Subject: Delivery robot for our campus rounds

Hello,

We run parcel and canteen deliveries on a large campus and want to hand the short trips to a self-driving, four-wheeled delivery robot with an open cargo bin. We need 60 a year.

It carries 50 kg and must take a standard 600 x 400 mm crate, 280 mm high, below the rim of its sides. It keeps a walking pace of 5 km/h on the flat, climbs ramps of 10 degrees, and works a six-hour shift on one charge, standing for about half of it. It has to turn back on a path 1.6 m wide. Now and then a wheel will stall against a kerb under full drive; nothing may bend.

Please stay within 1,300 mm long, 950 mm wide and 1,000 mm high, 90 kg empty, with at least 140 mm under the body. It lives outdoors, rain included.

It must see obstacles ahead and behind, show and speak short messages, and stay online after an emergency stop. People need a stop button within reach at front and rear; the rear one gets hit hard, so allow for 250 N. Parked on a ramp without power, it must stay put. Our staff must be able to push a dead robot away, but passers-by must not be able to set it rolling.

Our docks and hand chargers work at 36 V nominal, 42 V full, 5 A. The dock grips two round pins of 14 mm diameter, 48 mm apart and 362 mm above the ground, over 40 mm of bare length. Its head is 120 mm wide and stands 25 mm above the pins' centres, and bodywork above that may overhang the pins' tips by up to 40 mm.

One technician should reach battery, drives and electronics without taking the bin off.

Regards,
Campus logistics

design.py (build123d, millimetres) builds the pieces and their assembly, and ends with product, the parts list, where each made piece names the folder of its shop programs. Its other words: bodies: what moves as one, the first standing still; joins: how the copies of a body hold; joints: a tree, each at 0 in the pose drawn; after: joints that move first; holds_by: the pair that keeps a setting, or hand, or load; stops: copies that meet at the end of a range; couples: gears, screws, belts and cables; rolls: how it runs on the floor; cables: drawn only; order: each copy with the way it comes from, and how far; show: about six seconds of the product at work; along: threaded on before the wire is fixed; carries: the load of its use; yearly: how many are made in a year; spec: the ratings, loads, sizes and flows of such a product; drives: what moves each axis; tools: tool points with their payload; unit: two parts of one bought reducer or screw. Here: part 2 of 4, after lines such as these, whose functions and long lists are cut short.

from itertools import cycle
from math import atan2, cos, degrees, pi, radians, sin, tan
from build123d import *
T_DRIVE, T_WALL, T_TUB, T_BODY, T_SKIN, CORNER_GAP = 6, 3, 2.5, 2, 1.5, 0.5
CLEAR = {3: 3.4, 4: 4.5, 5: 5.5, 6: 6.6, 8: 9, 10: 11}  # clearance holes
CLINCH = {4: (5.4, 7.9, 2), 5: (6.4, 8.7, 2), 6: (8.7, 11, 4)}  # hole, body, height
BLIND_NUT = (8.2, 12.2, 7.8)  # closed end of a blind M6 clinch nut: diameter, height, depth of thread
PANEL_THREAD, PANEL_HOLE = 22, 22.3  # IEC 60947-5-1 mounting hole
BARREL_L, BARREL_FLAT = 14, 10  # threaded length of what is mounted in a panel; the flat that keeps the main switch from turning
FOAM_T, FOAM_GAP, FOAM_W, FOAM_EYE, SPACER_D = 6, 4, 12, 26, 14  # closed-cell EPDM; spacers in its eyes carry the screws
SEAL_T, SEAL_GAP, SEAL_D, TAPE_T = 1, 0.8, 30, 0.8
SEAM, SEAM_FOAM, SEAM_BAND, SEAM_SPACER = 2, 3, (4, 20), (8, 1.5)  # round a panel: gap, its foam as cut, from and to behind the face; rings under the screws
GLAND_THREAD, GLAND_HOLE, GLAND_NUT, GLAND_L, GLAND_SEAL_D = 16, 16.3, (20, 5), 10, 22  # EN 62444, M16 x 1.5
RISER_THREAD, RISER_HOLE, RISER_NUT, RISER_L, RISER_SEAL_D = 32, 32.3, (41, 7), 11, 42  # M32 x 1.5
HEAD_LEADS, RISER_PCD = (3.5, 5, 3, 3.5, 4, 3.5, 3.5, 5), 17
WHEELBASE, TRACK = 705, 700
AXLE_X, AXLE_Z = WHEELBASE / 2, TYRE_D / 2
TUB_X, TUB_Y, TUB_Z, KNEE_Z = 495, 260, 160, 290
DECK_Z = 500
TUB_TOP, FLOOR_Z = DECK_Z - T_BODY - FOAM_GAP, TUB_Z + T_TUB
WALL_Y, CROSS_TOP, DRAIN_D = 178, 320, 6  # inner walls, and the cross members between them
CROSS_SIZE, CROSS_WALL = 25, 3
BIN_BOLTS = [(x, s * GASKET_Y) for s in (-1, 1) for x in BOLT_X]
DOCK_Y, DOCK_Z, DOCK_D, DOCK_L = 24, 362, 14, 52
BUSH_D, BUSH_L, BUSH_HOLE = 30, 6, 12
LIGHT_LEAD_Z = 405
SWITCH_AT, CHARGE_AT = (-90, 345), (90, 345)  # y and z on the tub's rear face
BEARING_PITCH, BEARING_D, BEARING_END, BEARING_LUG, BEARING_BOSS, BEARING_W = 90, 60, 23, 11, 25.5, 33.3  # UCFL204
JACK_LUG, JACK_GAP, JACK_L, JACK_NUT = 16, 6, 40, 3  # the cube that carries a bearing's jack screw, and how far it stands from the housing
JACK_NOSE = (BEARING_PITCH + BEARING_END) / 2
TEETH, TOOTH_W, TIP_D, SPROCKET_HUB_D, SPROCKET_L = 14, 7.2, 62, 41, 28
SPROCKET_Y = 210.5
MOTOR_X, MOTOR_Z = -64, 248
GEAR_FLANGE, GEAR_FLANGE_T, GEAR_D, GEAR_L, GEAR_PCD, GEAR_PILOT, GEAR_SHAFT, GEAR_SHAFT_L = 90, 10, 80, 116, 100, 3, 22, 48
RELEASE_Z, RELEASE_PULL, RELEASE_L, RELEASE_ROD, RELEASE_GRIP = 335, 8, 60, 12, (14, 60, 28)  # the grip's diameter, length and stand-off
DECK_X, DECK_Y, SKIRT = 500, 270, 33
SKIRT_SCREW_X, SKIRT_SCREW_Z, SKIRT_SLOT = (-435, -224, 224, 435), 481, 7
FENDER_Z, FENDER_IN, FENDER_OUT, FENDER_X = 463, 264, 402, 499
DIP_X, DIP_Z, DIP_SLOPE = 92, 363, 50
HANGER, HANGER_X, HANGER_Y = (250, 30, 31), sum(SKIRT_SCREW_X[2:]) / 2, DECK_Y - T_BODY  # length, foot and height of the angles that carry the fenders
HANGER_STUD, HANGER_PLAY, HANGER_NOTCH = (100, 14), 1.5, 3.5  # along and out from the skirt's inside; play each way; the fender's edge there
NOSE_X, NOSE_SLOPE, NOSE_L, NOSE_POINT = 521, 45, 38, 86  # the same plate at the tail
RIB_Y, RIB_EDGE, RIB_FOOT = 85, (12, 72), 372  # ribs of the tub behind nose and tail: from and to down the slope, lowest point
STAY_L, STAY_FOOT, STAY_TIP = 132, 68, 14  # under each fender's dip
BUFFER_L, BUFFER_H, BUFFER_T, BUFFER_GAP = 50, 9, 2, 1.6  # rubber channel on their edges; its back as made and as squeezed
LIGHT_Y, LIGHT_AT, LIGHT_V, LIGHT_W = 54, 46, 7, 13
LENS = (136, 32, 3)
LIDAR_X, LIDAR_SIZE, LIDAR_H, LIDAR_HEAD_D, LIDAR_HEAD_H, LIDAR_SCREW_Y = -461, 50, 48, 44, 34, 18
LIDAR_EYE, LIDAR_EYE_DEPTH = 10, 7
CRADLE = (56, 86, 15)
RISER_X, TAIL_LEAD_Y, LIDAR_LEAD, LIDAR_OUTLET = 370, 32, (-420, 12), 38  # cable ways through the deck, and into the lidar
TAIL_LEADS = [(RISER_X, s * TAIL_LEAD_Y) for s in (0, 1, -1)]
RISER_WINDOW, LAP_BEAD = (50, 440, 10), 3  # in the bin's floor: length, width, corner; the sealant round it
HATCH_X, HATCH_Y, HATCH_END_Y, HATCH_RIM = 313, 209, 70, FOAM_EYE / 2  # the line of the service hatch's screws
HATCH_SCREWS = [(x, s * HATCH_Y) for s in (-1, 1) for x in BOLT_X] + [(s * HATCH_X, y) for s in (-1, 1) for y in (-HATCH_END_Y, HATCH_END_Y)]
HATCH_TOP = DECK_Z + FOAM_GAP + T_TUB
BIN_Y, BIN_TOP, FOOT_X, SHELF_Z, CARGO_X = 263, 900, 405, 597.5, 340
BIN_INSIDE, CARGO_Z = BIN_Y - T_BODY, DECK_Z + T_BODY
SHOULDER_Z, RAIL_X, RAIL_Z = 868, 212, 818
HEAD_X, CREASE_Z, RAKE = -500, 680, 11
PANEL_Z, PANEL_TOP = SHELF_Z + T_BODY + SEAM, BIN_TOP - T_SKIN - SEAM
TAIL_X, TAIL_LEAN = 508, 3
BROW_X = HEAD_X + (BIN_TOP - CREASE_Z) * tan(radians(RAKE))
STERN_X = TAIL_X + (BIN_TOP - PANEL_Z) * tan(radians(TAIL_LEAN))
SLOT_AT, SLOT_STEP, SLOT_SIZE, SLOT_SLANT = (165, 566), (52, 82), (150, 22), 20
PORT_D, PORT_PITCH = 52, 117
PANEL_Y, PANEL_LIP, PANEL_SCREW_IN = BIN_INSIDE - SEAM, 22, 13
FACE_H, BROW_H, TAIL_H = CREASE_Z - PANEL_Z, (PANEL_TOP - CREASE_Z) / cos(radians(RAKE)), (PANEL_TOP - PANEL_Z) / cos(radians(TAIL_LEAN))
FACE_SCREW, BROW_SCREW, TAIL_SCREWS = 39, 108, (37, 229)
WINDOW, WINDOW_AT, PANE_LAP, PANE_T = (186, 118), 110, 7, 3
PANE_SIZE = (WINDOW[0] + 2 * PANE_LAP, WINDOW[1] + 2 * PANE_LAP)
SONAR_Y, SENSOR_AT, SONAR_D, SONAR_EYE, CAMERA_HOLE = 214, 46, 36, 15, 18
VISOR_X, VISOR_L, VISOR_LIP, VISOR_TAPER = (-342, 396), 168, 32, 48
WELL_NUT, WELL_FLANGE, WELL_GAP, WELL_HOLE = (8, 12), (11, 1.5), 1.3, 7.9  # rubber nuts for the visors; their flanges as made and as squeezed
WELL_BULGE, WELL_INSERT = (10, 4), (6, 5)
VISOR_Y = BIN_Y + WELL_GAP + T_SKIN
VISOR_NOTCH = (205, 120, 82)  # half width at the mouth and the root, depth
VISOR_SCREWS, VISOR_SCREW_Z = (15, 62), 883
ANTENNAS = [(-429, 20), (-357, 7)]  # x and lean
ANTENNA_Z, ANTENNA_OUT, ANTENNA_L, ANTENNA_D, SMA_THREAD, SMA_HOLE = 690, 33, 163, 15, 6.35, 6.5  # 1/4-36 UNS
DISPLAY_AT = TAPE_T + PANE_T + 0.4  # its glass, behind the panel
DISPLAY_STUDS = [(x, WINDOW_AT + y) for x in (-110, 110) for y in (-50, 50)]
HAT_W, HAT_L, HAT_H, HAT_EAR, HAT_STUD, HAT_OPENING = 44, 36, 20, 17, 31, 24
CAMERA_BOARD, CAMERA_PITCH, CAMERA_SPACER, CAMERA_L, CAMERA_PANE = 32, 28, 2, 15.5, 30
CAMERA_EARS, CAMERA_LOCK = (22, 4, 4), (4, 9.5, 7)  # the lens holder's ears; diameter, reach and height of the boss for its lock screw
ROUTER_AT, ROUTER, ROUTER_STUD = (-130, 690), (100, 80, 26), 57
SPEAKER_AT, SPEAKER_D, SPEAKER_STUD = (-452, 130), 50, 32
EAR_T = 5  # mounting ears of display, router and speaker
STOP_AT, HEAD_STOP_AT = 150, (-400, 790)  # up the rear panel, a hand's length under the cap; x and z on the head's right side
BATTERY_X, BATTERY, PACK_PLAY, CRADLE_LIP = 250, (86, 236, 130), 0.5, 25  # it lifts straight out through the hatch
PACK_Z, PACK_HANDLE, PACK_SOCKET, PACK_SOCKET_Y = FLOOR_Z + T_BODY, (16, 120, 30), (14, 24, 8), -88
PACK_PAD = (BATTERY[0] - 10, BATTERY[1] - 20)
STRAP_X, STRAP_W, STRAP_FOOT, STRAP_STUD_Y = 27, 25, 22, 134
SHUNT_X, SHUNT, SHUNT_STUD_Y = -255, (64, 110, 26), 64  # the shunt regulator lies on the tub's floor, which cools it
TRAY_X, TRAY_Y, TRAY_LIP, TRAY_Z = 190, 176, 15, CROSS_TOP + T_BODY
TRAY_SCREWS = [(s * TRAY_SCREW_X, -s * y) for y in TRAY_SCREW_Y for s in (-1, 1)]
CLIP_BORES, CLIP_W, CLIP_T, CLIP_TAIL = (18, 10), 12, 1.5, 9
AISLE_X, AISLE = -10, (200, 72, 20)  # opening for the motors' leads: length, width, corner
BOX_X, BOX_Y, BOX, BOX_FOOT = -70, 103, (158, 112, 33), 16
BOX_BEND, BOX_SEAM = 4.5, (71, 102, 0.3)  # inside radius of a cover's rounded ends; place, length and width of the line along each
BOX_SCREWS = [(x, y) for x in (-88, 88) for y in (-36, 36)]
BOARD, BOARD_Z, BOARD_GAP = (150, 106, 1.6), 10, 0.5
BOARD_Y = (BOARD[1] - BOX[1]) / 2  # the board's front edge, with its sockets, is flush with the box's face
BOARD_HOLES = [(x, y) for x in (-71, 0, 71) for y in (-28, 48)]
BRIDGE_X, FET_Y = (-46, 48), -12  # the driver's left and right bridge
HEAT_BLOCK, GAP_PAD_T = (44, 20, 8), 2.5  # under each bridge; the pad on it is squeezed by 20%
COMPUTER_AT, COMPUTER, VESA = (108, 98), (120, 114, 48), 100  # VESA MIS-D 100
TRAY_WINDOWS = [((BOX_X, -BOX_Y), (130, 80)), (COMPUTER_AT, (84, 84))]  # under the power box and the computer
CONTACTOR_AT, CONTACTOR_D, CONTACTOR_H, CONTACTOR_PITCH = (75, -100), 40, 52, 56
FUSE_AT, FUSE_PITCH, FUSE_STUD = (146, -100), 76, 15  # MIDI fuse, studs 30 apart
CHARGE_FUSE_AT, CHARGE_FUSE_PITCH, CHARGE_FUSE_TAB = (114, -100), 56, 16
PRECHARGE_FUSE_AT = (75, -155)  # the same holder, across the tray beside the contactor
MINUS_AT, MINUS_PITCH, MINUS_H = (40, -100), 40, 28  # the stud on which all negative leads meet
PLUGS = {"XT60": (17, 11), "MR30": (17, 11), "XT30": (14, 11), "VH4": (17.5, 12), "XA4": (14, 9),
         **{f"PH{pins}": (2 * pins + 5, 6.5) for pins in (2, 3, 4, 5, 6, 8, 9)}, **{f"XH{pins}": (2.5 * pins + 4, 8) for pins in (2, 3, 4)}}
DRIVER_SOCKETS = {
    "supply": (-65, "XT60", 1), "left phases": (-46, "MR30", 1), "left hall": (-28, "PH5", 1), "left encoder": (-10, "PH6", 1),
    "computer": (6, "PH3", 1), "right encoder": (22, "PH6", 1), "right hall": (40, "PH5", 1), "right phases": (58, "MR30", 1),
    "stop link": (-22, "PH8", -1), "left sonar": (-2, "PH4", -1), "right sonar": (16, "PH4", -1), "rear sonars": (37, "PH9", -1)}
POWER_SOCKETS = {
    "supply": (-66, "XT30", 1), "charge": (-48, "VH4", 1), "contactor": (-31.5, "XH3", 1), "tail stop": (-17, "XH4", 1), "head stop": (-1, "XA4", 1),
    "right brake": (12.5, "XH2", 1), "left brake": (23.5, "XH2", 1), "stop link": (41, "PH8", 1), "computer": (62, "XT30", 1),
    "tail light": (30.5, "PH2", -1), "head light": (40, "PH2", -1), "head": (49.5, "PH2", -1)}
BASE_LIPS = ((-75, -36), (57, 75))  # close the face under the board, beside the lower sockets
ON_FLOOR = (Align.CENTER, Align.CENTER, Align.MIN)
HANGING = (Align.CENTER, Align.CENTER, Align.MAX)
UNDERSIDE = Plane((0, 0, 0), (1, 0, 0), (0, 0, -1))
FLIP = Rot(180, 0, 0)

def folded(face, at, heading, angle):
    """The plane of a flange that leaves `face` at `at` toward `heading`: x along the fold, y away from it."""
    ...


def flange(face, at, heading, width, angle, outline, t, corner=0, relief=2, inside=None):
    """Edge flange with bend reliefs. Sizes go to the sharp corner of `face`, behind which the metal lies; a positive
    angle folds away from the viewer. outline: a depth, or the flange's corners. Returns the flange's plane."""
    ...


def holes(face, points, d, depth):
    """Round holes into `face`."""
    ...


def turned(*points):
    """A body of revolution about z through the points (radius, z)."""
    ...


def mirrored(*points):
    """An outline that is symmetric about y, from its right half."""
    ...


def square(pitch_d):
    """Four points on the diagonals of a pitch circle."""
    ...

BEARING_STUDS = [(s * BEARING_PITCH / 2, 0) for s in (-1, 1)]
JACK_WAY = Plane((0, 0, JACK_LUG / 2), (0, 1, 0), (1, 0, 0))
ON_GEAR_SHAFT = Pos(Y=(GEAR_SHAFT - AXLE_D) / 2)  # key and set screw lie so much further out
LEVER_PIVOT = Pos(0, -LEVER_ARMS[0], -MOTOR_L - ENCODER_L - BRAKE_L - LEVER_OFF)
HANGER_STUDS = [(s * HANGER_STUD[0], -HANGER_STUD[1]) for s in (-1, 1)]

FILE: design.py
def make_fender_hanger():
    """Angle that lies flat on the inside of the deck's skirt (y = 0) and under a fender (z = 0); its slots take up the widths of deck and ring."""
    length, foot, height = HANGER
    with BuildPart() as hanger:
        with BuildSketch() as blank:
            Rectangle(length, foot, align=(Align.CENTER, Align.MAX))
            fillet(blank.vertices().group_by(Axis.Y)[0], 3)
            with Locations(*HANGER_STUDS):
                SlotCenterToCenter(2 * HANGER_PLAY, CLEAR[5], rotation=90, mode=Mode.SUBTRACT)
        extrude(amount=-T_BODY)
        upright = flange(Plane.XY, (0, 0), 90, length, -90, height, T_BODY, 3)
        holes(upright, [(x - HANGER_X, SKIRT_SCREW_Z - FENDER_Z + T_BODY) for x in SKIRT_SCREW_X[2:]], CLINCH[4][0], T_BODY)
    return hanger.part


NOSE_FACE = folded(Plane.XY, (-NOSE_X, 0), 180, NOSE_SLOPE)


def make_nose_plate():
    """Pointed end of the fender ring, with the light's chevron; its corners are rounded."""
    with BuildPart() as nose:
        with BuildSketch():
            with Locations((-NOSE_X, 0)):
                Rectangle(NOSE_X - FENDER_X, 2 * FENDER_OUT, align=(Align.MIN, Align.CENTER))
        extrude(amount=-T_BODY)
        flange(Plane.XY, (-NOSE_X, 0), 180, 2 * FENDER_OUT, NOSE_SLOPE, mirrored((FENDER_OUT, 0), (FENDER_OUT, NOSE_L), (0, NOSE_POINT)), T_BODY, 5)
        with BuildSketch(NOSE_FACE):
            for s in (-1, 1):
                SlotCenterPoint((s * LIGHT_Y / 2, LIGHT_AT), (0, LIGHT_AT + LIGHT_V / 2), LIGHT_W)
        extrude(amount=-T_BODY, mode=Mode.SUBTRACT)
    return nose.part


def make_nose_rib():
    """Takes a push on the nose into the tub's face; y is the height."""
    top, tip = [(p.X, FENDER_Z + p.Z) for down in RIB_EDGE for p in [NOSE_FACE.from_local_coords((0, down, -T_BODY - BUFFER_GAP))]]
    with BuildPart() as rib:
        with BuildSketch() as blank:
            Polygon((-TUB_X, top[1]), top, tip, (-TUB_X, RIB_FOOT), align=None)
            fillet([v for v in blank.vertices() if v.X < -TUB_X - 1], T_WALL)
        extrude(amount=-T_WALL)
    return rib.part


def make_fender_stay():
    """Gusset on the tub's side; x points outward, and y = 0 is its top edge."""
    with BuildPart() as stay:
        with BuildSketch() as blank:
            Polygon((0, 0), (0, -STAY_FOOT), (STAY_L, -STAY_TIP), (STAY_L, 0), align=None)
            fillet([v for v in blank.vertices() if v.X > 1], T_WALL)
        extrude(amount=-T_WALL)
    return stay.part


def make_rib_buffer():
    """Rubber channel along y; z = 0 is the edge that it sits on."""
    with BuildPart() as buffer:
        with Locations((0, 0, BUFFER_T)):
            Box(T_WALL + 2 * BUFFER_T, BUFFER_L, BUFFER_H, align=HANGING)
        Box(T_WALL, BUFFER_L, BUFFER_H, align=HANGING, mode=Mode.SUBTRACT)
    return buffer.part


def make_light_lens():
    with BuildPart() as lens:
        with BuildSketch():
            RectangleRounded(LENS[0], LENS[1], 4)
        extrude(amount=-LENS[2])
    return lens.part


def make_led_strip():
    """Potted module behind the lens."""
    with BuildPart() as strip:
        Box(LENS[0] - 10, LENS[1] - 10, 6, align=HANGING)
        fillet(strip.edges().filter_by(Axis.Z), 3)
    return strip.part


def make_lidar_cradle():
    length, width, height = CRADLE
    with BuildPart() as cradle:
        with BuildSketch(UNDERSIDE):
            Rectangle(length, width)
            with GridLocations(0, 2 * LIDAR_SCREW_Y, 1, 2):
                Circle(CLEAR[3] / 2, mode=Mode.SUBTRACT)
        extrude(amount=-T_BODY)
        for s in (-1, 1):
            flange(UNDERSIDE, (0, s * width / 2), s * 90, length, 90, height, T_BODY, 3)
    return cradle.part


def make_lidar_body():
    with BuildPart() as body:
        Box(LIDAR_SIZE, LIDAR_SIZE, LIDAR_H, align=ON_FLOOR)
        fillet(body.edges().filter_by(Axis.Z), 3)
        holes(Plane.XY.offset(LIDAR_H), [(0, 0)], 16.1, 20)
        holes(UNDERSIDE, [(0, s * LIDAR_SCREW_Y) for s in (-1, 1)], 3, 10)
    return body.part


LIDAR_EYES = [Plane((-LIDAR_HEAD_D / 2 + LIDAR_EYE_DEPTH, y, LIDAR_HEAD_H / 2), (0, 1, 0), (-1, 0, 0)).location for y in (-7, 7)]


def make_lidar_lens():
    """Of the laser and of its receiver."""
    with BuildPart() as lens:
        Cylinder(LIDAR_EYE / 2, 2, align=ON_FLOOR)
    return lens.part


def make_lidar_head():
    with BuildPart() as head:
        turned((0, -19.9), (8, -19.9), (8, 0.3), (LIDAR_HEAD_D / 2, 0.3), (LIDAR_HEAD_D / 2 - 2, LIDAR_HEAD_H - 2), (LIDAR_HEAD_D / 2 - 4, LIDAR_HEAD_H), (0, LIDAR_HEAD_H))
        with Locations(*LIDAR_EYES):
            Cylinder(LIDAR_EYE / 2, LIDAR_EYE_DEPTH, align=ON_FLOOR, mode=Mode.SUBTRACT)
    return head.part


# ---------------------------------------------------------------- bin

FRONT = Plane((HEAD_X, 0, PANEL_Z), (0, -1, 0), (-1, 0, 0))  # the front panel's upright strip
BROW = folded(FRONT, (0, FACE_H), 90, RAKE)  # and its raked face
REAR = Plane((TAIL_X, 0, PANEL_Z), (0, 1, 0), (cos(radians(TAIL_LEAN)), 0, -sin(radians(TAIL_LEAN))))
PANEL_SCREWS = [(p.X, p.Z) for face, up in ((FRONT, FACE_SCREW), (BROW, BROW_SCREW), *[(REAR, h) for h in TAIL_SCREWS])
                for p in [face.from_local_coords((0, up, -PANEL_SCREW_IN))]]
VISOR_NUTS = [(x + s * k, VISOR_SCREW_Z) for x, s in zip(VISOR_X, (-1, 1)) for k in VISOR_SCREWS]


def make_bin_side(points, d):
    """points, d: the holes that only this side has."""
    top = BIN_TOP - 1  # leaves a corner for the roof's weld
    with BuildPart() as side:
        with BuildSketch() as blank:
            Polygon((-FOOT_X, DECK_Z), (FOOT_X, DECK_Z), (FOOT_X, SHELF_Z), (TAIL_X, SHELF_Z), (STERN_X, top), (CARGO_X, top),
                    (CARGO_X, SHOULDER_Z), (RAIL_X, RAIL_Z), (-RAIL_X, RAIL_Z), (-CARGO_X, SHOULDER_Z), (-CARGO_X, top), (BROW_X, top),
                    (HEAD_X, CREASE_Z), (HEAD_X, SHELF_Z), (-FOOT_X, SHELF_Z), align=None)
            fillet(blank.vertices(), T_SKIN)
            with Locations(*[Location((s * (SLOT_AT[0] + k * SLOT_STEP[0]), SLOT_AT[1] + k * SLOT_STEP[1]), s * SLOT_SLANT) for s in (-1, 1) for k in range(3)]):
                SlotOverall(*SLOT_SIZE, mode=Mode.SUBTRACT)
            with Locations(*[(0, DECK_Z + k * PORT_PITCH) for k in range(3)]):
                Circle(PORT_D / 2, mode=Mode.SUBTRACT)
            with Locations(*PANEL_SCREWS):
                Circle(CLEAR[4] / 2 + 0.25, mode=Mode.SUBTRACT)
            with Locations(*VISOR_NUTS):
                Circle(WELL_HOLE / 2, mode=Mode.SUBTRACT)
            with Locations(*points):
                Circle(d / 2, mode=Mode.SUBTRACT)
        extrude(amount=-T_BODY)
    return side.part


def make_left_bin_side():
    return make_bin_side([(x, ANTENNA_Z) for x, _ in ANTENNAS], SMA_HOLE)


def make_right_bin_side():
    return make_bin_side([HEAD_STOP_AT], PANEL_HOLE)


def make_bin_floor():
    """The frame round the hatch, the foot walls and the shelves under head and tail in one strip."""
    width, rise = 2 * BIN_INSIDE, SHELF_Z - DECK_Z
    with BuildPart() as floor:
        with BuildSketch(UNDERSIDE):
            Rectangle(2 * FOOT_X, width)
            RectangleRounded(2 * (HATCH_X + HATCH_RIM + 2), 2 * (HATCH_Y + HATCH_RIM + 2), 2 * HATCH_RIM + 2, mode=Mode.SUBTRACT)
            with Locations(*BIN_BOLTS):
                Circle(CLEAR[6] / 2 + 0.45, mode=Mode.SUBTRACT)
            with GridLocations(2 * RISER_X, 0, 2, 1):
                RectangleRounded(*RISER_WINDOW, mode=Mode.SUBTRACT)
        extrude(amount=-T_BODY)
        for end, heading, tip in ((1, 0, TAIL_X), (-1, 180, -HEAD_X)):
            wall = flange(UNDERSIDE, (end * FOOT_X, 0), heading, width, 90, rise, T_BODY)
            flange(wall, (0, rise), 90, width, -90, tip - FOOT_X, T_BODY)
        grille = Plane((*SPEAKER_AT, rise + T_BODY))
        holes(grille, [(0, -SPEAKER_STUD), (0, SPEAKER_STUD)], 3, T_BODY)
        holes(grille, [(0, 0), *square(28)], 9, T_BODY)
    return floor.part


def make_lap_seal():
    """Fillet of sealant round a window of the bin's floor: the rain that creeps between floor and deck stays away from the glands."""
    length, width, corner = RISER_WINDOW
    with BuildPart() as bead:
        with BuildSketch():
            RectangleRounded(*RISER_WINDOW)
            RectangleRounded(length - 2 * LAP_BEAD, width - 2 * LAP_BEAD, corner - LAP_BEAD, mode=Mode.SUBTRACT)
        extrude(amount=T_BODY)
        chamfer(bead.faces().sort_by(Axis.Z)[-1].inner_wires()[0].edges(), T_BODY - 0.5)
    return bead.part


def make_bulkhead(roof, studs=()):
    """End wall of the cargo space, folded over as the roof of head or tail; y is the height above the floor."""
    width, height = 2 * BIN_INSIDE, BIN_TOP - CARGO_Z
    with BuildPart() as bulkhead:
        with BuildSketch():
            Rectangle(width, height, align=(Align.CENTER, Align.MIN))
        extrude(amount=-T_SKIN)
        flange(Plane.XY, (0, height), 90, width, 90, roof, T_SKIN)
        if studs:
            holes(Plane.XY, studs, 3, T_SKIN)
    return bulkhead.part


ROUTER_STUDS = [(ROUTER_AT[0] + s * ROUTER_STUD, ROUTER_AT[1] - CARGO_Z) for s in (-1, 1)]


def make_front_bulkhead():
    return make_bulkhead(-BROW_X - CARGO_X, ROUTER_STUDS)


def make_rear_bulkhead():
    return make_bulkhead(STERN_X - CARGO_X)


def panel_lips(face, start, end, screws, t):
    """The two lips by which a panel is screwed between the bin's sides."""
    half = (end - start) / 2
    for s in (-1, 1):
        lip = flange(face, (s * PANEL_Y, start + half), 90 - s * 90, 2 * half, 90, mirrored((half, 0), (half, 2 * t), (half - 1.5, PANEL_LIP)), t, 2)
        holes(lip, [(-s * (up - start - half), PANEL_SCREW_IN) for up in screws], CLINCH[4][0], t)


def return_lip(face, height, angle, t):
    """Level lip along a panel's top edge, or its bottom edge at the height 0."""
    flange(face, (0, height), 90 if height else -90, 2 * (PANEL_Y - 4 * t), angle, PANEL_LIP, t, 2)


def make_seam_seal(corners, screws):
    """Foam tape round a panel's lips. corners: x and z of the panel's face, from the bottom up; screws: x and z."""
    near, far = [depth * (1 if corners[0][0] < 0 else -1) for depth in SEAM_BAND]
    with BuildPart() as seal:
        for grown, mode in (((SEAM + SEAM_FOAM) / 2, Mode.ADD), ((SEAM - SEAM_FOAM) / 2, Mode.SUBTRACT)):
            line = [(corners[0][0], PANEL_Z - grown), *corners[1:-1], (corners[-1][0], PANEL_TOP + grown)]
            front, back = (near, far) if mode == Mode.ADD else (0, near + far)
            with BuildSketch(Plane.XZ):
                Polygon(*[(x + front, z) for x, z in line], *[(x + back, z) for x, z in line[::-1]], align=None)
            extrude(amount=PANEL_Y + grown, both=True, mode=mode)
        with Locations(Plane.XZ), Locations(*screws):
            Hole(SEAM_SPACER[0] / 2)
    return seal.part


def make_head_seal():
    return make_seam_seal([(HEAD_X, PANEL_Z), (HEAD_X, CREASE_Z), (BROW_X, PANEL_TOP)], PANEL_SCREWS[:2])


def make_tail_seal():
    return make_seam_seal([(TAIL_X, PANEL_Z), (STERN_X, PANEL_TOP)], PANEL_SCREWS[2:])


# The corners and bend reliefs of both panels are welded shut and ground before coating; they are drawn as folded
def make_front_panel():
    flat = PANEL_Y - 2 * T_SKIN
    with BuildPart() as panel:
        with BuildSketch():
            Rectangle(2 * flat, FACE_H, align=(Align.CENTER, Align.MIN))
            with Locations((-SONAR_Y, SENSOR_AT), (SONAR_Y, SENSOR_AT)):
                Circle(PANEL_HOLE / 2, mode=Mode.SUBTRACT)
            with Locations((0, SENSOR_AT)):
                Circle(CAMERA_HOLE / 2, mode=Mode.SUBTRACT)
                with GridLocations(2 * HAT_STUD, 0, 2, 1):
                    Circle(3 / 2, mode=Mode.SUBTRACT)
        extrude(amount=-T_SKIN)
        brow = flange(Plane.XY, (0, FACE_H), 90, 2 * (flat - T_SKIN), RAKE, mirrored((flat, 0), (flat, BROW_H)), T_SKIN)
        panel_lips(Plane.XY, 0, FACE_H - 2, [FACE_SCREW], T_SKIN)
        panel_lips(brow, 2, BROW_H, [BROW_SCREW], T_SKIN)
        return_lip(Plane.XY, 0, 90, T_SKIN)
        return_lip(brow, BROW_H, 90 - RAKE, T_SKIN)
        with BuildSketch(brow):
            with Locations((0, WINDOW_AT)):
                RectangleRounded(*WINDOW, 2)
            with Locations(*DISPLAY_STUDS):
                Circle(3 / 2)
        extrude(amount=-T_SKIN, mode=Mode.SUBTRACT)
    return panel.part


def make_rear_panel():
    """Closes the tail; folded on all four edges, it takes a blow on the stop button."""
    with BuildPart() as panel:
        with BuildSketch():
            Rectangle(2 * PANEL_Y, TAIL_H, align=(Align.CENTER, Align.MIN))
            with Locations((0, STOP_AT), (-SONAR_Y, SENSOR_AT), (SONAR_Y, SENSOR_AT)):
                Circle(PANEL_HOLE / 2, mode=Mode.SUBTRACT)
        extrude(amount=-T_BODY)
        panel_lips(Plane.XY, 0, TAIL_H, TAIL_SCREWS, T_BODY)
        return_lip(Plane.XY, 0, 90 - TAIL_LEAN, T_BODY)
        return_lip(Plane.XY, TAIL_H, 90 + TAIL_LEAN, T_BODY)
    return panel.part


def make_visor():
    """Notched cap over head and tail; it juts toward -x."""
    mouth, root, depth = VISOR_NOTCH
    half = VISOR_L / 2
    with BuildPart() as visor:
        with BuildSketch():
            Rectangle(VISOR_L, 2 * VISOR_Y, align=(Align.MAX, Align.CENTER))
            Polygon((0, -mouth), (0, mouth), (-depth, root), (-depth, -root), align=None, mode=Mode.SUBTRACT)
        extrude(amount=-T_SKIN)
        for s in (-1, 1):
            outline = [(s * x, y) for x, y in ((-half, 0), (half, 0), (half, VISOR_LIP), (VISOR_TAPER - half, VISOR_LIP), (-half, 4))][::s]
            lip = flange(Plane.XY, (-half, s * VISOR_Y), s * 90, VISOR_L, 90, outline, T_SKIN, 4)
            holes(lip, [(s * (half - k), BIN_TOP + T_SKIN - VISOR_SCREW_Z) for k in VISOR_SCREWS], CLEAR[4] + 0.5, T_SKIN)
    return visor.part


def make_window():
    with BuildPart() as window:
        with BuildSketch():
            RectangleRounded(*PANE_SIZE, 4)
        extrude(amount=-PANE_T)
    return window.part


def make_camera_pane():
    with BuildPart() as pane:
        Cylinder(CAMERA_PANE / 2, PANE_T, align=HANGING)
    return pane.part


def make_display():
    """7 inch module; z = 0 is the panel's back."""
    studs = [(x, y - WINDOW_AT) for x, y in DISPLAY_STUDS]
    with BuildPart() as display:
        with Locations((0, 0, -DISPLAY_AT)):
            Box(2 * studs[-1][0] - 10, WINDOW[1] + 6, 12, align=HANGING)
        with Locations(*studs):
            Box(14, 12, EAR_T, align=HANGING)
        with Locations((0, 0, -DISPLAY_AT - 12)):
            Box(110, 60, 9, align=HANGING)  # controller with its sockets
        holes(Plane.XY, studs, CLEAR[3], EAR_T)
    return display.part


def make_camera_bracket():
    """Hat section: the ears lie on the panel at z = 0, the camera's board behind its back."""
    back = UNDERSIDE.offset(HAT_H)
    with BuildPart() as bracket:
        with BuildSketch(back):
            Rectangle(HAT_W, HAT_L)
            Circle(HAT_OPENING / 2, mode=Mode.SUBTRACT)
            with Locations((0, 6)):
                RectangleRounded(18, 13, 2, mode=Mode.SUBTRACT)
            with GridLocations(CAMERA_PITCH, CAMERA_PITCH, 2, 2):
                Circle(2 / 2, mode=Mode.SUBTRACT)
        extrude(amount=-T_BODY)
        for s in (-1, 1):
            leg = flange(back, (s * HAT_W / 2, 0), 90 - s * 90, HAT_L, 90, HAT_H - T_BODY, T_BODY)
            ear = flange(leg, (0, HAT_H - T_BODY), 90, HAT_L, -90, HAT_EAR, T_BODY, 5)
            holes(ear, [(0, HAT_STUD - HAT_W / 2)], CLEAR[3], T_BODY)
    return bracket.part


CAMERA_SCREWS = [(x * CAMERA_PITCH / 2, y * CAMERA_PITCH / 2) for x in (-1, 1) for y in (-1, 1)]


def make_camera():
    """Board with spacers, lens holder and M12 barrel lens; z = 0 is the bracket's back."""
    with BuildPart() as camera:
        with Locations((0, 0, -CAMERA_SPACER)):
            Box(CAMERA_BOARD, CAMERA_BOARD, 1.6, align=HANGING)
            Box(15, 15, 6, align=ON_FLOOR)
            Box(*CAMERA_EARS, align=ON_FLOOR)
            with Locations(*CAMERA_SCREWS):
                Cylinder(1.9, CAMERA_SPACER, align=ON_FLOOR)
        with Locations((0, 0, -CAMERA_SPACER - 1.6)):
            Box(11, 5, 5, align=HANGING)  # USB socket
        turned((0, 0), (7, 0), (7, CAMERA_L - 5), (8.5, CAMERA_L - 4), (8.5, CAMERA_L), (7, CAMERA_L), (5, CAMERA_L - 1.5), (0, CAMERA_L - 1))
        with Locations(Pos(Z=CAMERA_LOCK[2]) * Rot(Y=-90)):
            Cylinder(CAMERA_LOCK[0] / 2, CAMERA_LOCK[1], align=ON_FLOOR)
        holes(Plane.XY, CAMERA_SCREWS, 2.3, CAMERA_SPACER + 1.6)
    return camera.part


def make_ultrasonic_sensor():
    with BuildPart() as sensor:
        turned((0, -24), (9, -24), (9, -BARREL_L), (PANEL_THREAD / 2, -BARREL_L), (PANEL_THREAD / 2, 0), (SONAR_D / 2, 0), (SONAR_D / 2 - 1.5, 2.5),
               (SONAR_EYE / 2 + 2, 2.5), (SONAR_EYE / 2, 1), (SONAR_EYE / 2, -8), (0, -8))
    return sensor.part


def make_transducer():
    with BuildPart() as transducer:
        turned((0, -8), (SONAR_EYE / 2, -8), (SONAR_EYE / 2, 1), (0, 1))
    return transducer.part


def make_antenna():
    """Swivel antenna on a bulkhead stud; the rod points along y."""
    with BuildPart() as antenna:
        turned((0, -10), (SMA_THREAD / 2, -10), (SMA_THREAD / 2, 0), (6.5, 0), (6.5, ANTENNA_OUT - 12), (5, ANTENNA_OUT - 11), (5, ANTENNA_OUT), (0, ANTENNA_OUT))
        with Locations(Pos(0, -8, ANTENNA_OUT) * Rot(X=-90)):
            Cone(ANTENNA_D / 2 + 0.5, ANTENNA_D / 2 - 2, ANTENNA_L + 8, align=ON_FLOOR)
        fillet(antenna.edges().filter_by(GeomType.CIRCLE).sort_by(Axis.Y)[-1], 3)
    return antenna.part

def make_router():
    with BuildPart() as router:
        Box(*ROUTER, align=ON_FLOOR)
        fillet(router.edges().filter_by(Axis.Z), 4)
        Box(2 * ROUTER_STUD + 12, 20, EAR_T, align=ON_FLOOR)
        holes(Plane.XY.offset(EAR_T), [(-ROUTER_STUD, 0), (ROUTER_STUD, 0)], CLEAR[3] + 0.2, EAR_T)
    return router.part


def make_speaker():
    with BuildPart() as speaker:
        with BuildSketch():
            Circle(SPEAKER_D / 2)
            SlotOverall(2 * SPEAKER_STUD + 10, 10, rotation=90)
        extrude(amount=EAR_T)
        turned((0, EAR_T), (SPEAKER_D / 2 - 2, EAR_T), (14, 14), (14, 24), (0, 24))
        Cone(SPEAKER_D / 2 - 4, 8, 8, align=ON_FLOOR, mode=Mode.SUBTRACT)
        holes(Plane.XY.offset(EAR_T), [(0, -SPEAKER_STUD), (0, SPEAKER_STUD)], CLEAR[3] + 0.2, EAR_T)
    return speaker.part


def make_stop_button():
    with BuildPart() as button:
        turned((0, -38), (9.5, -38), (9.5, -BARREL_L), (PANEL_THREAD / 2, -BARREL_L), (PANEL_THREAD / 2, 0), (15, 0), (15, 9), (9, 9), (9, 16),
               (20, 18), (20, 24), (12, 29), (0, 30))
    return button.part


# ---------------------------------------------------------------- battery and electronics

def make_main_switch():
    """Battery isolator, fitted from inside; z = 0 is its shoulder."""
    with BuildPart() as switch:
        turned((0, -32), (22, -32), (22, 0), (PANEL_THREAD / 2, 0), (PANEL_THREAD / 2, BARREL_L), (0, BARREL_L))
        with Locations((0, BARREL_FLAT + 1, 0)):
            Box(PANEL_THREAD, 2, BARREL_L, align=ON_FLOOR, mode=Mode.SUBTRACT)
        with Locations((0, 0, BARREL_L)):
            Box(18, 6, 16, align=ON_FLOOR)
        with Locations((-11, 0, -32), (11, 0, -32)):
            Cylinder(4, 10, align=HANGING)
    return switch.part


def make_charge_socket():
    """Its contacts are sockets, out of a finger's reach."""
    with BuildPart() as socket:
        turned((0, -22), (9, -22), (9, -BARREL_L), (PANEL_THREAD / 2, -BARREL_L), (PANEL_THREAD / 2, 0), (SEAL_D / 2, 0), (SEAL_D / 2, 3), (10, 3), (10, 9), (0, 9))
        with Locations((0, 0, 9)), PolarLocations(4, 3):
            Cylinder(1.3, 12, align=HANGING, mode=Mode.SUBTRACT)
    return socket.part


def make_socket_cap():
    with BuildPart() as cap:
        turned((10, 3), (12, 3), (12, 11), (0, 11), (0, 9), (10, 9))
    return cap.part


def make_battery():
    """Forty cells and their protection board in a moulded case, with a handle and one socket."""
    width, length, height = PACK_HANDLE
    with BuildPart() as battery:
        Box(*BATTERY, align=ON_FLOOR)
        fillet(battery.edges().filter_by(Axis.X), 8)
        with Locations((0, 0, BATTERY[2])):
            Box(*PACK_HANDLE, align=ON_FLOOR)
            Box(width, length - 20, height - 8, align=ON_FLOOR, mode=Mode.SUBTRACT)
            with Locations((0, PACK_SOCKET_Y)):
                Box(*PACK_SOCKET, align=ON_FLOOR)
    return battery.part


def make_shunt_regulator():
    """Finned case with its resistor, two feet and two terminals."""
    with BuildPart() as regulator:
        Box(*SHUNT, align=ON_FLOOR)
        with Locations((0, 12, SHUNT[2])), GridLocations(0, 9, 1, 9):
            Box(SHUNT[0], 5, 6, align=HANGING, mode=Mode.SUBTRACT)  # fins
        Box(SHUNT[0], 2 * SHUNT_STUD_Y + 16, T_WALL + T_BODY, align=ON_FLOOR)
        with Locations((0, -42, SHUNT[2])), GridLocations(20, 0, 2, 1):
            Cylinder(4, 8, align=ON_FLOOR)
        holes(Plane.XY.offset(SHUNT[2]), [(0, s * SHUNT_STUD_Y) for s in (-1, 1)], CLEAR[5] + 0.5, SHUNT[2])
    return regulator.part


def make_battery_cradle():
    """Lies on the floor's studs; its lips hold the pack fore and aft."""
    length, width = BATTERY[0] + 2 * (T_BODY + PACK_PLAY), 2 * STRAP_STUD_Y + 20
    with BuildPart() as cradle:
        with BuildSketch(UNDERSIDE):
            Rectangle(length, width)
            RectangleRounded(PACK_PAD[0] - 2 * FOAM_W, PACK_PAD[1] - 2 * FOAM_W, 4, mode=Mode.SUBTRACT)
            with GridLocations(2 * STRAP_X, 2 * STRAP_STUD_Y, 2, 2):
                Circle(CLEAR[5] / 2 + 0.25, mode=Mode.SUBTRACT)
        extrude(amount=-T_BODY)
        for s in (-1, 1):
            flange(UNDERSIDE, (s * length / 2, 0), 90 - s * 90, width, 90, CRADLE_LIP, T_BODY, 4)
    return cradle.part


def make_battery_pad():
    """Foam frame that presses the pack up against its straps."""
    length, width = PACK_PAD
    with BuildPart() as pad:
        with BuildSketch():
            RectangleRounded(length, width, FOAM_W + 4)
            RectangleRounded(length - 2 * FOAM_W, width - 2 * FOAM_W, 4, mode=Mode.SUBTRACT)
        extrude(amount=FOAM_T)
    return pad.part


def make_battery_strap():
    """Hat section over the pack; z = 0 is the cradle's floor."""
    height, half = FOAM_GAP + BATTERY[2] + T_WALL, BATTERY[1] / 2 + PACK_PLAY + T_WALL
    top = Plane.XY.offset(height)
    with BuildPart() as strap:
        with BuildSketch(top):
            Rectangle(STRAP_W, 2 * half)
        extrude(amount=-T_WALL)
        for s in (-1, 1):
            leg = flange(top, (0, s * half), s * 90, STRAP_W, 90, height - T_WALL, T_WALL)
            foot = flange(leg, (0, height - T_WALL), 90, STRAP_W, -90, STRAP_FOOT, T_WALL, 4)
            holes(foot, [(0, STRAP_STUD_Y - half)], CLEAR[5] + 1, T_WALL)
    return strap.part


BOX_PLACES = [Pos(BOX_X, BOX_Y, TRAY_Z), Pos(BOX_X, -BOX_Y, TRAY_Z) * Rot(Z=180)]  # driver and power box face the aisle
BOX_NUTS = [(BOX_X + x, s * BOX_Y + y) for s in (1, -1) for x, y in BOX_SCREWS]
COMPUTER_SCREWS = [(COMPUTER_AT[0] + x * VESA / 2, COMPUTER_AT[1] + y * VESA / 2) for x in (-1, 1) for y in (-1, 1)]
SWITCHGEAR = ((CONTACTOR_AT, CONTACTOR_PITCH), (FUSE_AT, FUSE_PITCH), (CHARGE_FUSE_AT, CHARGE_FUSE_PITCH), (MINUS_AT, MINUS_PITCH))
SWITCHGEAR_NUTS = [*[(x, y + s * pitch / 2) for (x, y), pitch in SWITCHGEAR for s in (-1, 1)],
                   *[(PRECHARGE_FUSE_AT[0] + s * CHARGE_FUSE_PITCH / 2, PRECHARGE_FUSE_AT[1]) for s in (-1, 1)]]


def make_tray():
    with BuildPart() as tray:
        with BuildSketch() as blank:
            RectangleRounded(2 * TRAY_X, 2 * TRAY_Y, 4)
            with Locations((AISLE_X, 0)):
                RectangleRounded(*AISLE, mode=Mode.SUBTRACT)
            for middle, size in TRAY_WINDOWS:
                with Locations(middle):
                    RectangleRounded(*size, 10, mode=Mode.SUBTRACT)
            for points, d in ((TRAY_SCREWS, CLEAR[5] + 1), (BOX_NUTS + SWITCHGEAR_NUTS, CLINCH[4][0]), (COMPUTER_SCREWS, CLEAR[4])):
                with Locations(*points):
                    Circle(d / 2, mode=Mode.SUBTRACT)
        extrude(amount=-T_BODY)
        for s in (-1, 1):
            flange(Plane.XY, (0, s * TRAY_Y), s * 90, 2 * (TRAY_X - CROSS_SIZE - 4), 90, TRAY_LIP, T_BODY, 3)
    return tray.part


def make_edge_trim():
    """Rubber channel round the tray's opening."""
    length, width, corner = AISLE
    with BuildPart() as trim:
        with BuildSketch(Plane.XY.offset(1.5)):
            RectangleRounded(length + 8, width + 8, corner + 4)
            RectangleRounded(length - 3, width - 3, corner - 1.5, mode=Mode.SUBTRACT)
        extrude(amount=-T_BODY - 3)
        with BuildSketch():
            Rectangle(length + 10, width + 10)
            RectangleRounded(*AISLE, mode=Mode.SUBTRACT)
        extrude(amount=-T_BODY, mode=Mode.SUBTRACT)
    return trim.part


def make_cable_clip(bore):
    """Rubber-lined P-clip; the origin is its screw, and its eye lies toward -y."""
    reach = bore / 2 + CLIP_TAIL
    with BuildPart() as clip:
        with BuildSketch(Plane.YZ):
            with Locations((-reach, 0)):
                Rectangle(reach + CLIP_W / 2, T_BODY, align=Align.MIN)
            with Locations((-reach, bore / 2 + CLIP_T)):
                Circle(bore / 2 + CLIP_T)
                Circle(bore / 2, mode=Mode.SUBTRACT)
        extrude(amount=CLIP_W / 2, both=True)
        holes(Plane.XY.offset(T_BODY), [(0, 0)], CLEAR[5], T_BODY)
    return clip.part


def make_box_base():
    """Base of the driver and of the power box."""
    with BuildPart() as base:
        with BuildSketch(UNDERSIDE):
            RectangleRounded(BOX[0] + 2 * BOX_FOOT, BOX[1], 3)
            with Locations(*[(x, -y - BOARD_Y) for x, y in BOARD_HOLES]):
                Circle(4.2 / 2, mode=Mode.SUBTRACT)
            with Locations(*BOX_SCREWS):
                SlotOverall(10, CLEAR[4], rotation=90, mode=Mode.SUBTRACT)
            with Locations(((BASE_LIPS[0][1] + BASE_LIPS[1][0]) / 2, BOX[1] / 2)):
                Rectangle(BASE_LIPS[1][0] - BASE_LIPS[0][1], 6 * T_BODY, mode=Mode.SUBTRACT)
        extrude(amount=-T_BODY)
        for start, end in BASE_LIPS:
            flange(UNDERSIDE, ((start + end) / 2, BOX[1] / 2), 90, end - start, 90, T_BODY + BOARD_Z - BOARD_GAP, T_BODY, 1)
    return base.part


def make_heat_block():
    """Leads a bridge's heat into the box's base, and so into the tray and the tub."""
    with BuildPart() as block:
        Box(*HEAT_BLOCK, align=ON_FLOOR)
    return block.part


def make_gap_pad():
    with BuildPart() as pad:
        Box(*HEAT_BLOCK[:2], GAP_PAD_T)
    return pad.part


def socket_middle(plug, side):
    """The height of a socket's middle above the box's base."""
    off_board = (PLUGS[plug][1] - 1) / 2
    return BOARD_Z + (BOARD[2] + off_board if side > 0 else -off_board)


def make_box_cover(sockets):
    """Folded lid with slotted feet. The sockets face -y and stand in notches, so that it lifts off with the leads plugged."""
    length, width, height = BOX
    top, inset, shoulder, to_board = Plane.XY.offset(height), 3 * T_SKIN, BOX_BEND + 2 * T_SKIN, height - BOARD_Z - BOARD[2]
    with BuildPart() as cover:
        with BuildSketch(top):
            Rectangle(length, width)
        extrude(amount=-T_SKIN)
        for s in (-1, 1):
            wall = flange(top, (s * length / 2, 0), 90 - s * 90, width - 2 * inset, 90, mirrored((width / 2, 0), (width / 2, height - T_SKIN)), T_SKIN,
                          relief=8, inside=BOX_BEND)
            foot = flange(wall, (0, height - T_SKIN), 90, width, -90, BOX_FOOT, T_SKIN, 3)
            with BuildSketch(foot):
                with Locations(*[(y, x - length / 2) for x, y in BOX_SCREWS if x > 0]):
                    SlotOverall(10, CLEAR[4])
            extrude(amount=-T_SKIN, mode=Mode.SUBTRACT)
        for s, depth in ((1, height - 0.3), (-1, to_board - BOARD_GAP)):
            half = length / 2 - T_SKIN - CORNER_GAP
            outline = mirrored((length / 2 - shoulder, 0), (length / 2 - shoulder, 2 * T_SKIN), (half, shoulder), (half, depth))
            face = flange(top, (0, s * width / 2), s * 90, length - 2 * shoulder, 90, outline, T_SKIN)
        with BuildSketch(face):
            for x, plug, side in sockets.values():
                if side > 0:
                    with Locations((-x, to_board)):
                        RectangleRounded(PLUGS[plug][0], 2 * PLUGS[plug][1], 0.8)
        extrude(amount=-T_SKIN, mode=Mode.SUBTRACT)
        with Locations(top), GridLocations(2 * BOX_SEAM[0], 0, 2, 1):  # engraved
            Box(BOX_SEAM[2], BOX_SEAM[1], BOX_SEAM[2], align=HANGING, mode=Mode.SUBTRACT)
    return cover.part


def make_driver_cover():
    return make_box_cover(DRIVER_SOCKETS)


def make_power_cover():
    return make_box_cover(POWER_SOCKETS)


def make_board():
    with BuildPart() as board:
        with BuildSketch():
            Rectangle(BOARD[0], BOARD[1])
            with Locations(*BOARD_HOLES):
                Circle(3.2 / 2, mode=Mode.SUBTRACT)
        extrude(amount=BOARD[2])
    return board.part


def make_driver_board():
    return make_board()


def make_power_board():
    return make_board()


PORTS = {"power": -48, "lan": -31, "display": -13, "camera": 4, "lidar": 19, "driver": 34, "speaker": 49}  # along the computer's -y face
PORT_Z = 24


def make_computer():
    with BuildPart() as computer:
        Box(*COMPUTER, align=ON_FLOOR)
        fillet(computer.edges().filter_by(Axis.Z), 4)
        with Locations((0, 0, COMPUTER[2])), GridLocations(9, 0, 12, 1):
            Box(5, COMPUTER[1], 8, align=HANGING, mode=Mode.SUBTRACT)  # fins
        with Locations(*[(x, -COMPUTER[1] / 2, PORT_Z) for x in PORTS.values()]):
            Box(12, 8, 8, mode=Mode.SUBTRACT)
        holes(UNDERSIDE, [(x - COMPUTER_AT[0], y - COMPUTER_AT[1]) for x, y in COMPUTER_SCREWS], 4, 10)
    return computer.part


def make_contactor():
    with BuildPart() as contactor:
        with BuildSketch():
            SlotOverall(CONTACTOR_PITCH + 14, 16, rotation=90)
        extrude(amount=T_BODY + T_SKIN)
        Cylinder(CONTACTOR_D / 2, CONTACTOR_H, align=ON_FLOOR)
        with Locations((-10, 0, CONTACTOR_H), (10, 0, CONTACTOR_H)):
            Cylinder(4, 8, align=ON_FLOOR)
        holes(Plane.XY.offset(4), [(0, s * CONTACTOR_PITCH / 2) for s in (-1, 1)], CLEAR[4], 4)
    return contactor.part


def make_fuse_holder():
    with BuildPart() as holder:
        with BuildSketch():
            SlotOverall(FUSE_PITCH + 14, 16, rotation=90)
        extrude(amount=T_BODY + T_SKIN)
        Box(26, 60, 16, align=ON_FLOOR)
        with Locations((0, 0, 16)):
            Box(12, 16, 6, align=ON_FLOOR)  # the fuse
            with GridLocations(0, 2 * FUSE_STUD, 1, 2):
                Cylinder(4, 10, align=ON_FLOOR)
        holes(Plane.XY.offset(4), [(0, s * FUSE_PITCH / 2) for s in (-1, 1)], CLEAR[4], 4)
    return holder.part


def make_blade_fuse():
    with BuildPart() as holder:
        with BuildSketch():
            SlotOverall(CHARGE_FUSE_PITCH + 14, 16, rotation=90)
        extrude(amount=T_BODY + T_SKIN)
        Box(16, 42, 16, align=ON_FLOOR)
        with Locations((0, 0, 16)):
            Box(5, 19, 12, align=ON_FLOOR)  # the fuse
            with GridLocations(0, 2 * CHARGE_FUSE_TAB, 1, 2):
                Box(6.3, 0.8, 8, align=ON_FLOOR)  # DIN 46244 tabs
        holes(Plane.XY.offset(4), [(0, s * CHARGE_FUSE_PITCH / 2) for s in (-1, 1)], CLEAR[4], 4)
    return holder.part


def make_junction_stud():
    with BuildPart() as stud:
        with BuildSketch():
            SlotOverall(MINUS_PITCH + 14, 16, rotation=90)
        extrude(amount=T_BODY + T_SKIN)
        turned((0, 0), (8, 0), (8, 14), (4, 14), (4, MINUS_H), (0, MINUS_H))
        holes(Plane.XY.offset(4), [(0, s * MINUS_PITCH / 2) for s in (-1, 1)], CLEAR[4], 4)
    return stud.part


# ---------------------------------------------------------------- standard parts

def hex_socket(z, across, depth):
    with BuildSketch(Plane.XY.offset(z)) as socket:
        RegularPolygon(across / 2, 6, major_radius=False)
    extrude(socket.sketch, -depth, mode=Mode.SUBTRACT)


def make_cap_screw(d, length):
    head, key = {2: (3.8, 1.5), 4: (7, 3), 5: (8.5, 4), 6: (10, 5), 8: (13, 6)}[d]
    with BuildPart() as screw:
        turned((0, -length), (d / 2, -length), (d / 2, 0), (head / 2, 0), (head / 2, 0.9 * d), (head / 2 - 0.1 * d, d), (0, d))
        hex_socket(d, key, 0.55 * d)
    return screw.part


def make_button_screw(d, length):
    head, key = {3: (5.7, 2), 4: (7.6, 2.5), 5: (9.5, 3), 6: (10.5, 4)}[d]
    with BuildPart() as screw:
        with BuildSketch(Plane.XZ):
            with BuildLine():
                Polyline((0.4 * d, 0.55 * d), (0, 0.55 * d), (0, -length), (d / 2, -length), (d / 2, 0), (head / 2, 0), (head / 2, 0.08 * d))
                RadiusArc((0.4 * d, 0.55 * d), (head / 2, 0.08 * d), 0.6 * head)
            make_face()
        revolve(axis=Axis.Z)
        hex_socket(0.55 * d, key, 0.33 * d)
    return screw.part


def make_hex_screw(d, length):
    across, height = {6: (10, 4), 8: (13, 5.3)}[d]
    with BuildPart() as screw:
        with BuildSketch():
            RegularPolygon(across / 2, 6, major_radius=False)
        extrude(amount=height)
        Cylinder(d / 2, length, align=HANGING)
    return screw.part


def make_set_screw(length):
    with BuildPart() as screw:
        turned((0, -length), (2.4, -length), (3, 0.6 - length), (3, 0), (0, 0))
        hex_socket(0, 3, 0.4 * length)
    return screw.part


def make_nut(d, across, height, collar=0, flange_d=0):
    with BuildPart() as nut:
        with BuildSketch():
            RegularPolygon(across / 2, 6, major_radius=False)
        extrude(amount=height)
        if collar:
            Cylinder(0.46 * across, height + collar, align=ON_FLOOR)
        if flange_d:
            Cylinder(flange_d / 2, d / 5, align=ON_FLOOR)
        Hole(d / 2)
    return nut.part


def make_ring(bore, outside, height):
    with BuildPart() as ring:
        Cylinder(outside / 2, height, align=ON_FLOOR)
        Hole(bore / 2)
    return ring.part


def make_clinch_nut(d):
    (hole, body, height), shank = CLINCH[d], 0.9
    with BuildPart() as nut:
        turned((d / 2, -shank), (hole / 2, -shank), (hole / 2, 0), (body / 2, 0), (body / 2, height), (d / 2, height))
    return nut.part


def make_blind_nut():
    (hole, body, height), (end_d, length, depth) = CLINCH[6], BLIND_NUT
    with BuildPart() as nut:
        turned((6 / 2, -1.4), (hole / 2, -1.4), (hole / 2, 0), (body / 2, 0), (body / 2, height), (end_d / 2, height), (end_d / 2, length), (0, length),
               (0, length - 1.5), (5 / 2, length - 1.5), (5 / 2, depth + 1), (6 / 2, depth + 1))
    return nut.part


def make_well_nut():
    """Rubber sleeve, as the screw has drawn it up behind the sheet; its flange stands on z = 0, and keeps the visor's lip at its distance."""
    (d, length), (flange_d, flange_t), (bulge_d, bulge), (insert_d, insert_l) = WELL_NUT, WELL_FLANGE, WELL_BULGE, WELL_INSERT
    bore = CLEAR[4] / 2
    with BuildPart() as nut:
        turned((bore, flange_t), (flange_d / 2, flange_t), (flange_d / 2, 0), (d / 2, 0), (d / 2, -T_BODY), (bulge_d / 2, -T_BODY), (bulge_d / 2, -T_BODY - bulge / 2),
               (d / 2, -T_BODY - bulge), (d / 2, -length), (insert_d / 2, -length), (insert_d / 2, insert_l - length), (bore, insert_l - length))
    return nut.part


def make_o_ring(bore, cord):
    with BuildPart() as ring:
        Torus((bore + cord) / 2, cord / 2)
    return ring.part


LUG_T, LUG_END = 1, (0, -20, 2.5)


def make_ring_lug():
    with BuildPart() as lug:
        with BuildSketch():
            Circle(12 / 2)
            Rectangle(4, 14, align=(Align.CENTER, Align.MAX))
            Circle(6.4 / 2, mode=Mode.SUBTRACT)
        extrude(amount=LUG_T)
        with Locations(Pos(*LUG_END) * Rot(X=-90)):
            Cylinder(2.3, 10, align=ON_FLOOR)
    return lug.part


def make_stud(d, length):
    with BuildPart() as stud:
        Cylinder(d / 2, length, align=ON_FLOOR)
    return stud.part


def make_tape(length, width, lap):
    """Frame of foam tape in front of a pane."""
    with BuildPart() as tape:
        with BuildSketch():
            RectangleRounded(length, width, 4)
            RectangleRounded(length - 2 * lap, width - 2 * lap, 2, mode=Mode.SUBTRACT)
        extrude(amount=-TAPE_T)
    return tape.part


def make_gland():  # its seal closes on a cable of 4 to 6.5, and is drawn open
    """Split gland that closes round a lead, with its plug on."""
    with BuildPart() as gland:
        turned((0, -GLAND_L), (GLAND_THREAD / 2, -GLAND_L), (GLAND_THREAD / 2, 0), (GLAND_SEAL_D / 2, 0), (GLAND_SEAL_D / 2, 1), (GLAND_THREAD / 2, 1),
               (GLAND_THREAD / 2, 5.5), (10, 5.5), (10, 17), (7.5, 23), (0, 23))
        with BuildSketch():
            RegularPolygon(GLAND_NUT[0] / 2, 6, major_radius=False)
        extrude(amount=3.5)
        Hole(6.5 / 2)
    return gland.part


RISER_WAYS = [(RISER_PCD / 2 * cos(k * pi / 4), RISER_PCD / 2 * sin(k * pi / 4)) for k in range(len(HEAD_LEADS))]


def make_riser_gland():
    """Split gland that closes round the head's eight leads, with their plugs on."""
    with BuildPart() as gland:
        turned((0, -RISER_L), (RISER_THREAD / 2, -RISER_L), (RISER_THREAD / 2, 0), (RISER_SEAL_D / 2, 0), (RISER_SEAL_D / 2, 2), (18, 2),
               (18, 22), (15, 26), (0, 26))
        with BuildSketch():
            RegularPolygon(36 / 2 + 0.1, 6, major_radius=False)
        extrude(amount=7)
        for way, d in zip(RISER_WAYS, HEAD_LEADS):
            with Locations(way):
                Hole(d / 2 + 0.05)
    return gland.part


# ---------------------------------------------------------------- places

X, Y, Z = Vector(1, 0, 0), Vector(0, 1, 0), Vector(0, 0, 1)


def facing(point, way):
    """A place whose z points `way`."""
    return Plane(point, Y if way.X else X, way).location


def behind(places, *depths):
    """The places on the far face of what is so thick, looking the other way; several depths take turns."""
    return [place * Pos(Z=-depth) * FLIP for place, depth in zip(places, cycle(depths))]


def lifted(places, height):
    return [place * Pos(Z=height) for place in places]


def spread(places, points, z=0):
    return [place * Pos(x, y, z) for place in places for x, y in points]


ENDS = [Location(), Rot(Z=180)]
SIDES = [end * Plane.XZ.location for end in ENDS]  # left and right: y is the height, z points outward
AXLES = spread(SIDES, [(-AXLE_X, AXLE_Z), (AXLE_X, AXLE_Z)])  # front left, rear left, rear right, front right
WHEELS = lifted(AXLES, TRACK / 2)
SPROCKETS = [axle * Pos(Z=SPROCKET_Y) * Rot(Y=turn) for axle, turn in zip(AXLES, (0, 180) * 2)]
BEARINGS = [axle * seat for axle in AXLES for seat in (Pos(Z=TUB_Y), Pos(Z=WALL_Y) * Rot(Y=180))]
BEARING_SEATS = spread(BEARINGS, BEARING_STUDS, BEARING_LUG)
STUD_PLATES = behind(BEARINGS, T_TUB, T_DRIVE)
JACK_LUGS = [bearing * Rot(Z=turn) * Pos(JACK_NOSE + JACK_GAP + JACK_LUG / 2, 0) for bearing, turn in zip(BEARINGS, cycle((0, 180, 180, 0)))]  # on the chain's side
JACKS = [lug * JACK_WAY.offset(JACK_LUG / 2).location for lug in JACK_LUGS]
GEARBOXES = spread(SIDES, [(MOTOR_X, MOTOR_Z)], WALL_Y)
MOTORS = lifted(GEARBOXES, -GEAR_L)
DRIVE_SPROCKETS = lifted(GEARBOXES, SPROCKET_Y - WALL_Y)
DRIVE_KEYS = [place * ON_GEAR_SHAFT for place in DRIVE_SPROCKETS]
SPROCKET_CAPS = lifted(DRIVE_SPROCKETS, SPROCKET_L / 2)
GEAR_SCREWS = behind(spread(GEARBOXES, square(GEAR_PCD)), GEAR_FLANGE_T)
LEVERS = [motor * LEVER_PIVOT for motor in MOTORS]
DOCKS = [facing((-TUB_X, s * DOCK_Y, DOCK_Z), -X) for s in (-1, 1)]
DOCK_NUTS = [facing((T_TUB + BUSH_L + 1.6 - TUB_X, s * DOCK_Y, DOCK_Z), X) for s in (-1, 1)]
DOCK_LUGS = lifted(DOCK_NUTS, 3)
MAIN_SWITCH, CHARGE_SOCKET = facing((TUB_X - T_TUB - SEAL_GAP, *SWITCH_AT), X), facing((TUB_X + SEAL_GAP, *CHARGE_AT), X)
RELEASE = facing((TUB_X + SEAL_GAP, 0, RELEASE_Z), X)
RIBS = [end * SIDES[0] * Pos(Z=s * RIB_Y + T_WALL / 2) for end in ENDS for s in (1, -1)]
STAY_Z = DIP_Z - T_BODY - BUFFER_GAP
STAYS = [end * facing((T_WALL / 2, TUB_Y, STAY_Z), X) for end in reversed(ENDS)]
BUFFERS = [*[end * Pos(Z=FENDER_Z) * NOSE_FACE.location * Pos(s * RIB_Y, sum(RIB_EDGE) / 2, -T_BODY - BUFFER_GAP) for end in ENDS for s in (-1, 1)],
           *[Pos(0, s * (TUB_Y + STAY_L - 2 * T_WALL - BUFFER_L / 2), STAY_Z) for s in (-1, 1)]]
PACK, REGULATOR = Pos(BATTERY_X, 0, PACK_Z + FOAM_GAP), Pos(SHUNT_X, 0, FLOOR_Z)
TRAY, DECK, SQUEEZE = Pos(Z=TRAY_Z), Pos(Z=DECK_Z), Pos(Z=(FOAM_GAP - FOAM_T) / 2)
TRAY_FIXINGS, BIN_FIXINGS, HATCH_FIXINGS = spread([TRAY], TRAY_SCREWS), spread([DECK], BIN_BOLTS, T_BODY), spread([Pos(Z=HATCH_TOP)], HATCH_SCREWS)
CLIPS = [place * end for place, end in zip(TRAY_FIXINGS[4:], ENDS)]
GLANDS = [*[facing((s * (TUB_X + SEAL_GAP), 0, LIGHT_LEAD_Z), X * s) for s in (-1, 1)], *spread([DECK], [*TAIL_LEADS, LIDAR_LEAD], SEAL_GAP)]  # all from outside
RISER = DECK * Pos(-RISER_X, 0, SEAL_GAP)
SEALED = Pos(Z=-(SEAL_T + SEAL_GAP) / 2)  # a flat seal under a shoulder
PRECHARGE_FUSE = TRAY * Pos(*PRECHARGE_FUSE_AT) * Rot(Z=90)
UNIT_FIXINGS = spread([TRAY], BOX_NUTS + SWITCHGEAR_NUTS, T_BODY + T_SKIN)
BOARDS = spread(BOX_PLACES, [(0, BOARD_Y)], T_BODY + BOARD_Z)
HEAT_BLOCKS = spread(BOARDS[:1], [(x, FET_Y) for x in BRIDGE_X], -BOARD_Z)
MOUTHS = [{name: box * Pos(x, -BOX[1] / 2, T_BODY + socket_middle(plug, side)) * Rot(X=90) for name, (x, plug, side) in sockets.items()}
          for box, sockets in zip(BOX_PLACES, (DRIVER_SOCKETS, POWER_SOCKETS))]
HANGERS = [Pos(x, 0, FENDER_Z - T_BODY) * end * Pos(Y=-HANGER_Y) for end in ENDS for x in (-HANGER_X, HANGER_X)]
HANGER_SEATS = spread(HANGERS, HANGER_STUDS)
SKIRT_FIXINGS = [facing((x, s * DECK_Y, SKIRT_SCREW_Z), Y * s) for s in (-1, 1) for x in SKIRT_SCREW_X]
PANEL_FIXINGS = [facing((x, s * BIN_Y, z), Y * s) for s in (-1, 1) for x, z in PANEL_SCREWS]
VISOR_FIXINGS = [facing((x, s * VISOR_Y, z), Y * s) for s in (-1, 1) for x, z in VISOR_NUTS]
WELL_NUTS = lifted(VISOR_FIXINGS, BIN_Y - VISOR_Y)
M4_SCREWS = SKIRT_FIXINGS + PANEL_FIXINGS + UNIT_FIXINGS + behind(spread([TRAY], COMPUTER_SCREWS), T_BODY)
M4_NUTS = [*behind(SKIRT_FIXINGS, 2 * T_BODY), *behind(PANEL_FIXINGS, *[BIN_Y - PANEL_Y + t for t in (T_SKIN, T_SKIN, T_BODY, T_BODY)]),
           *behind(UNIT_FIXINGS, 2 * T_BODY + T_SKIN)]
LENSES = [end * Pos(Z=FENDER_Z) * NOSE_FACE.location * Pos(0, LIGHT_AT, -T_BODY - TAPE_T) for end in ENDS]
LIDAR = Pos(LIDAR_X, 0, DECK_Z + T_BODY)
LIDAR_FIXINGS = behind(spread([LIDAR], [(0, -LIDAR_SCREW_Y), (0, LIDAR_SCREW_Y)]), 2 * T_BODY)
PANE = BROW.location * Pos(0, WINDOW_AT, -T_SKIN)
BRACKET = FRONT.location * Pos(0, SENSOR_AT, -T_SKIN)
CAMERA = BRACKET * Pos(Z=-HAT_H)
SONARS = spread([FRONT.location, REAR.location], [(SONAR_Y, SENSOR_AT), (-SONAR_Y, SENSOR_AT)], SEAL_GAP)
RODS = [SIDES[0] * Pos(x, ANTENNA_Z, BIN_Y) * Rot(Z=-lean) for x, lean in ANTENNAS]
ROUTER_PLACE = facing((-CARGO_X - T_SKIN, *ROUTER_AT), -X)
SPEAKER_PLACE = Pos(*SPEAKER_AT, SHELF_Z + T_BODY)
STOPS = [REAR.location * Pos(0, STOP_AT, SEAL_GAP), facing((HEAD_STOP_AT[0], BIN_Y + SEAL_GAP, HEAD_STOP_AT[1]), Y)]
PANEL_SEATS = [MAIN_SWITCH * FLIP, CHARGE_SOCKET, RELEASE, *SONARS, *STOPS]  # each unit's shoulder, with its seal and its panel below
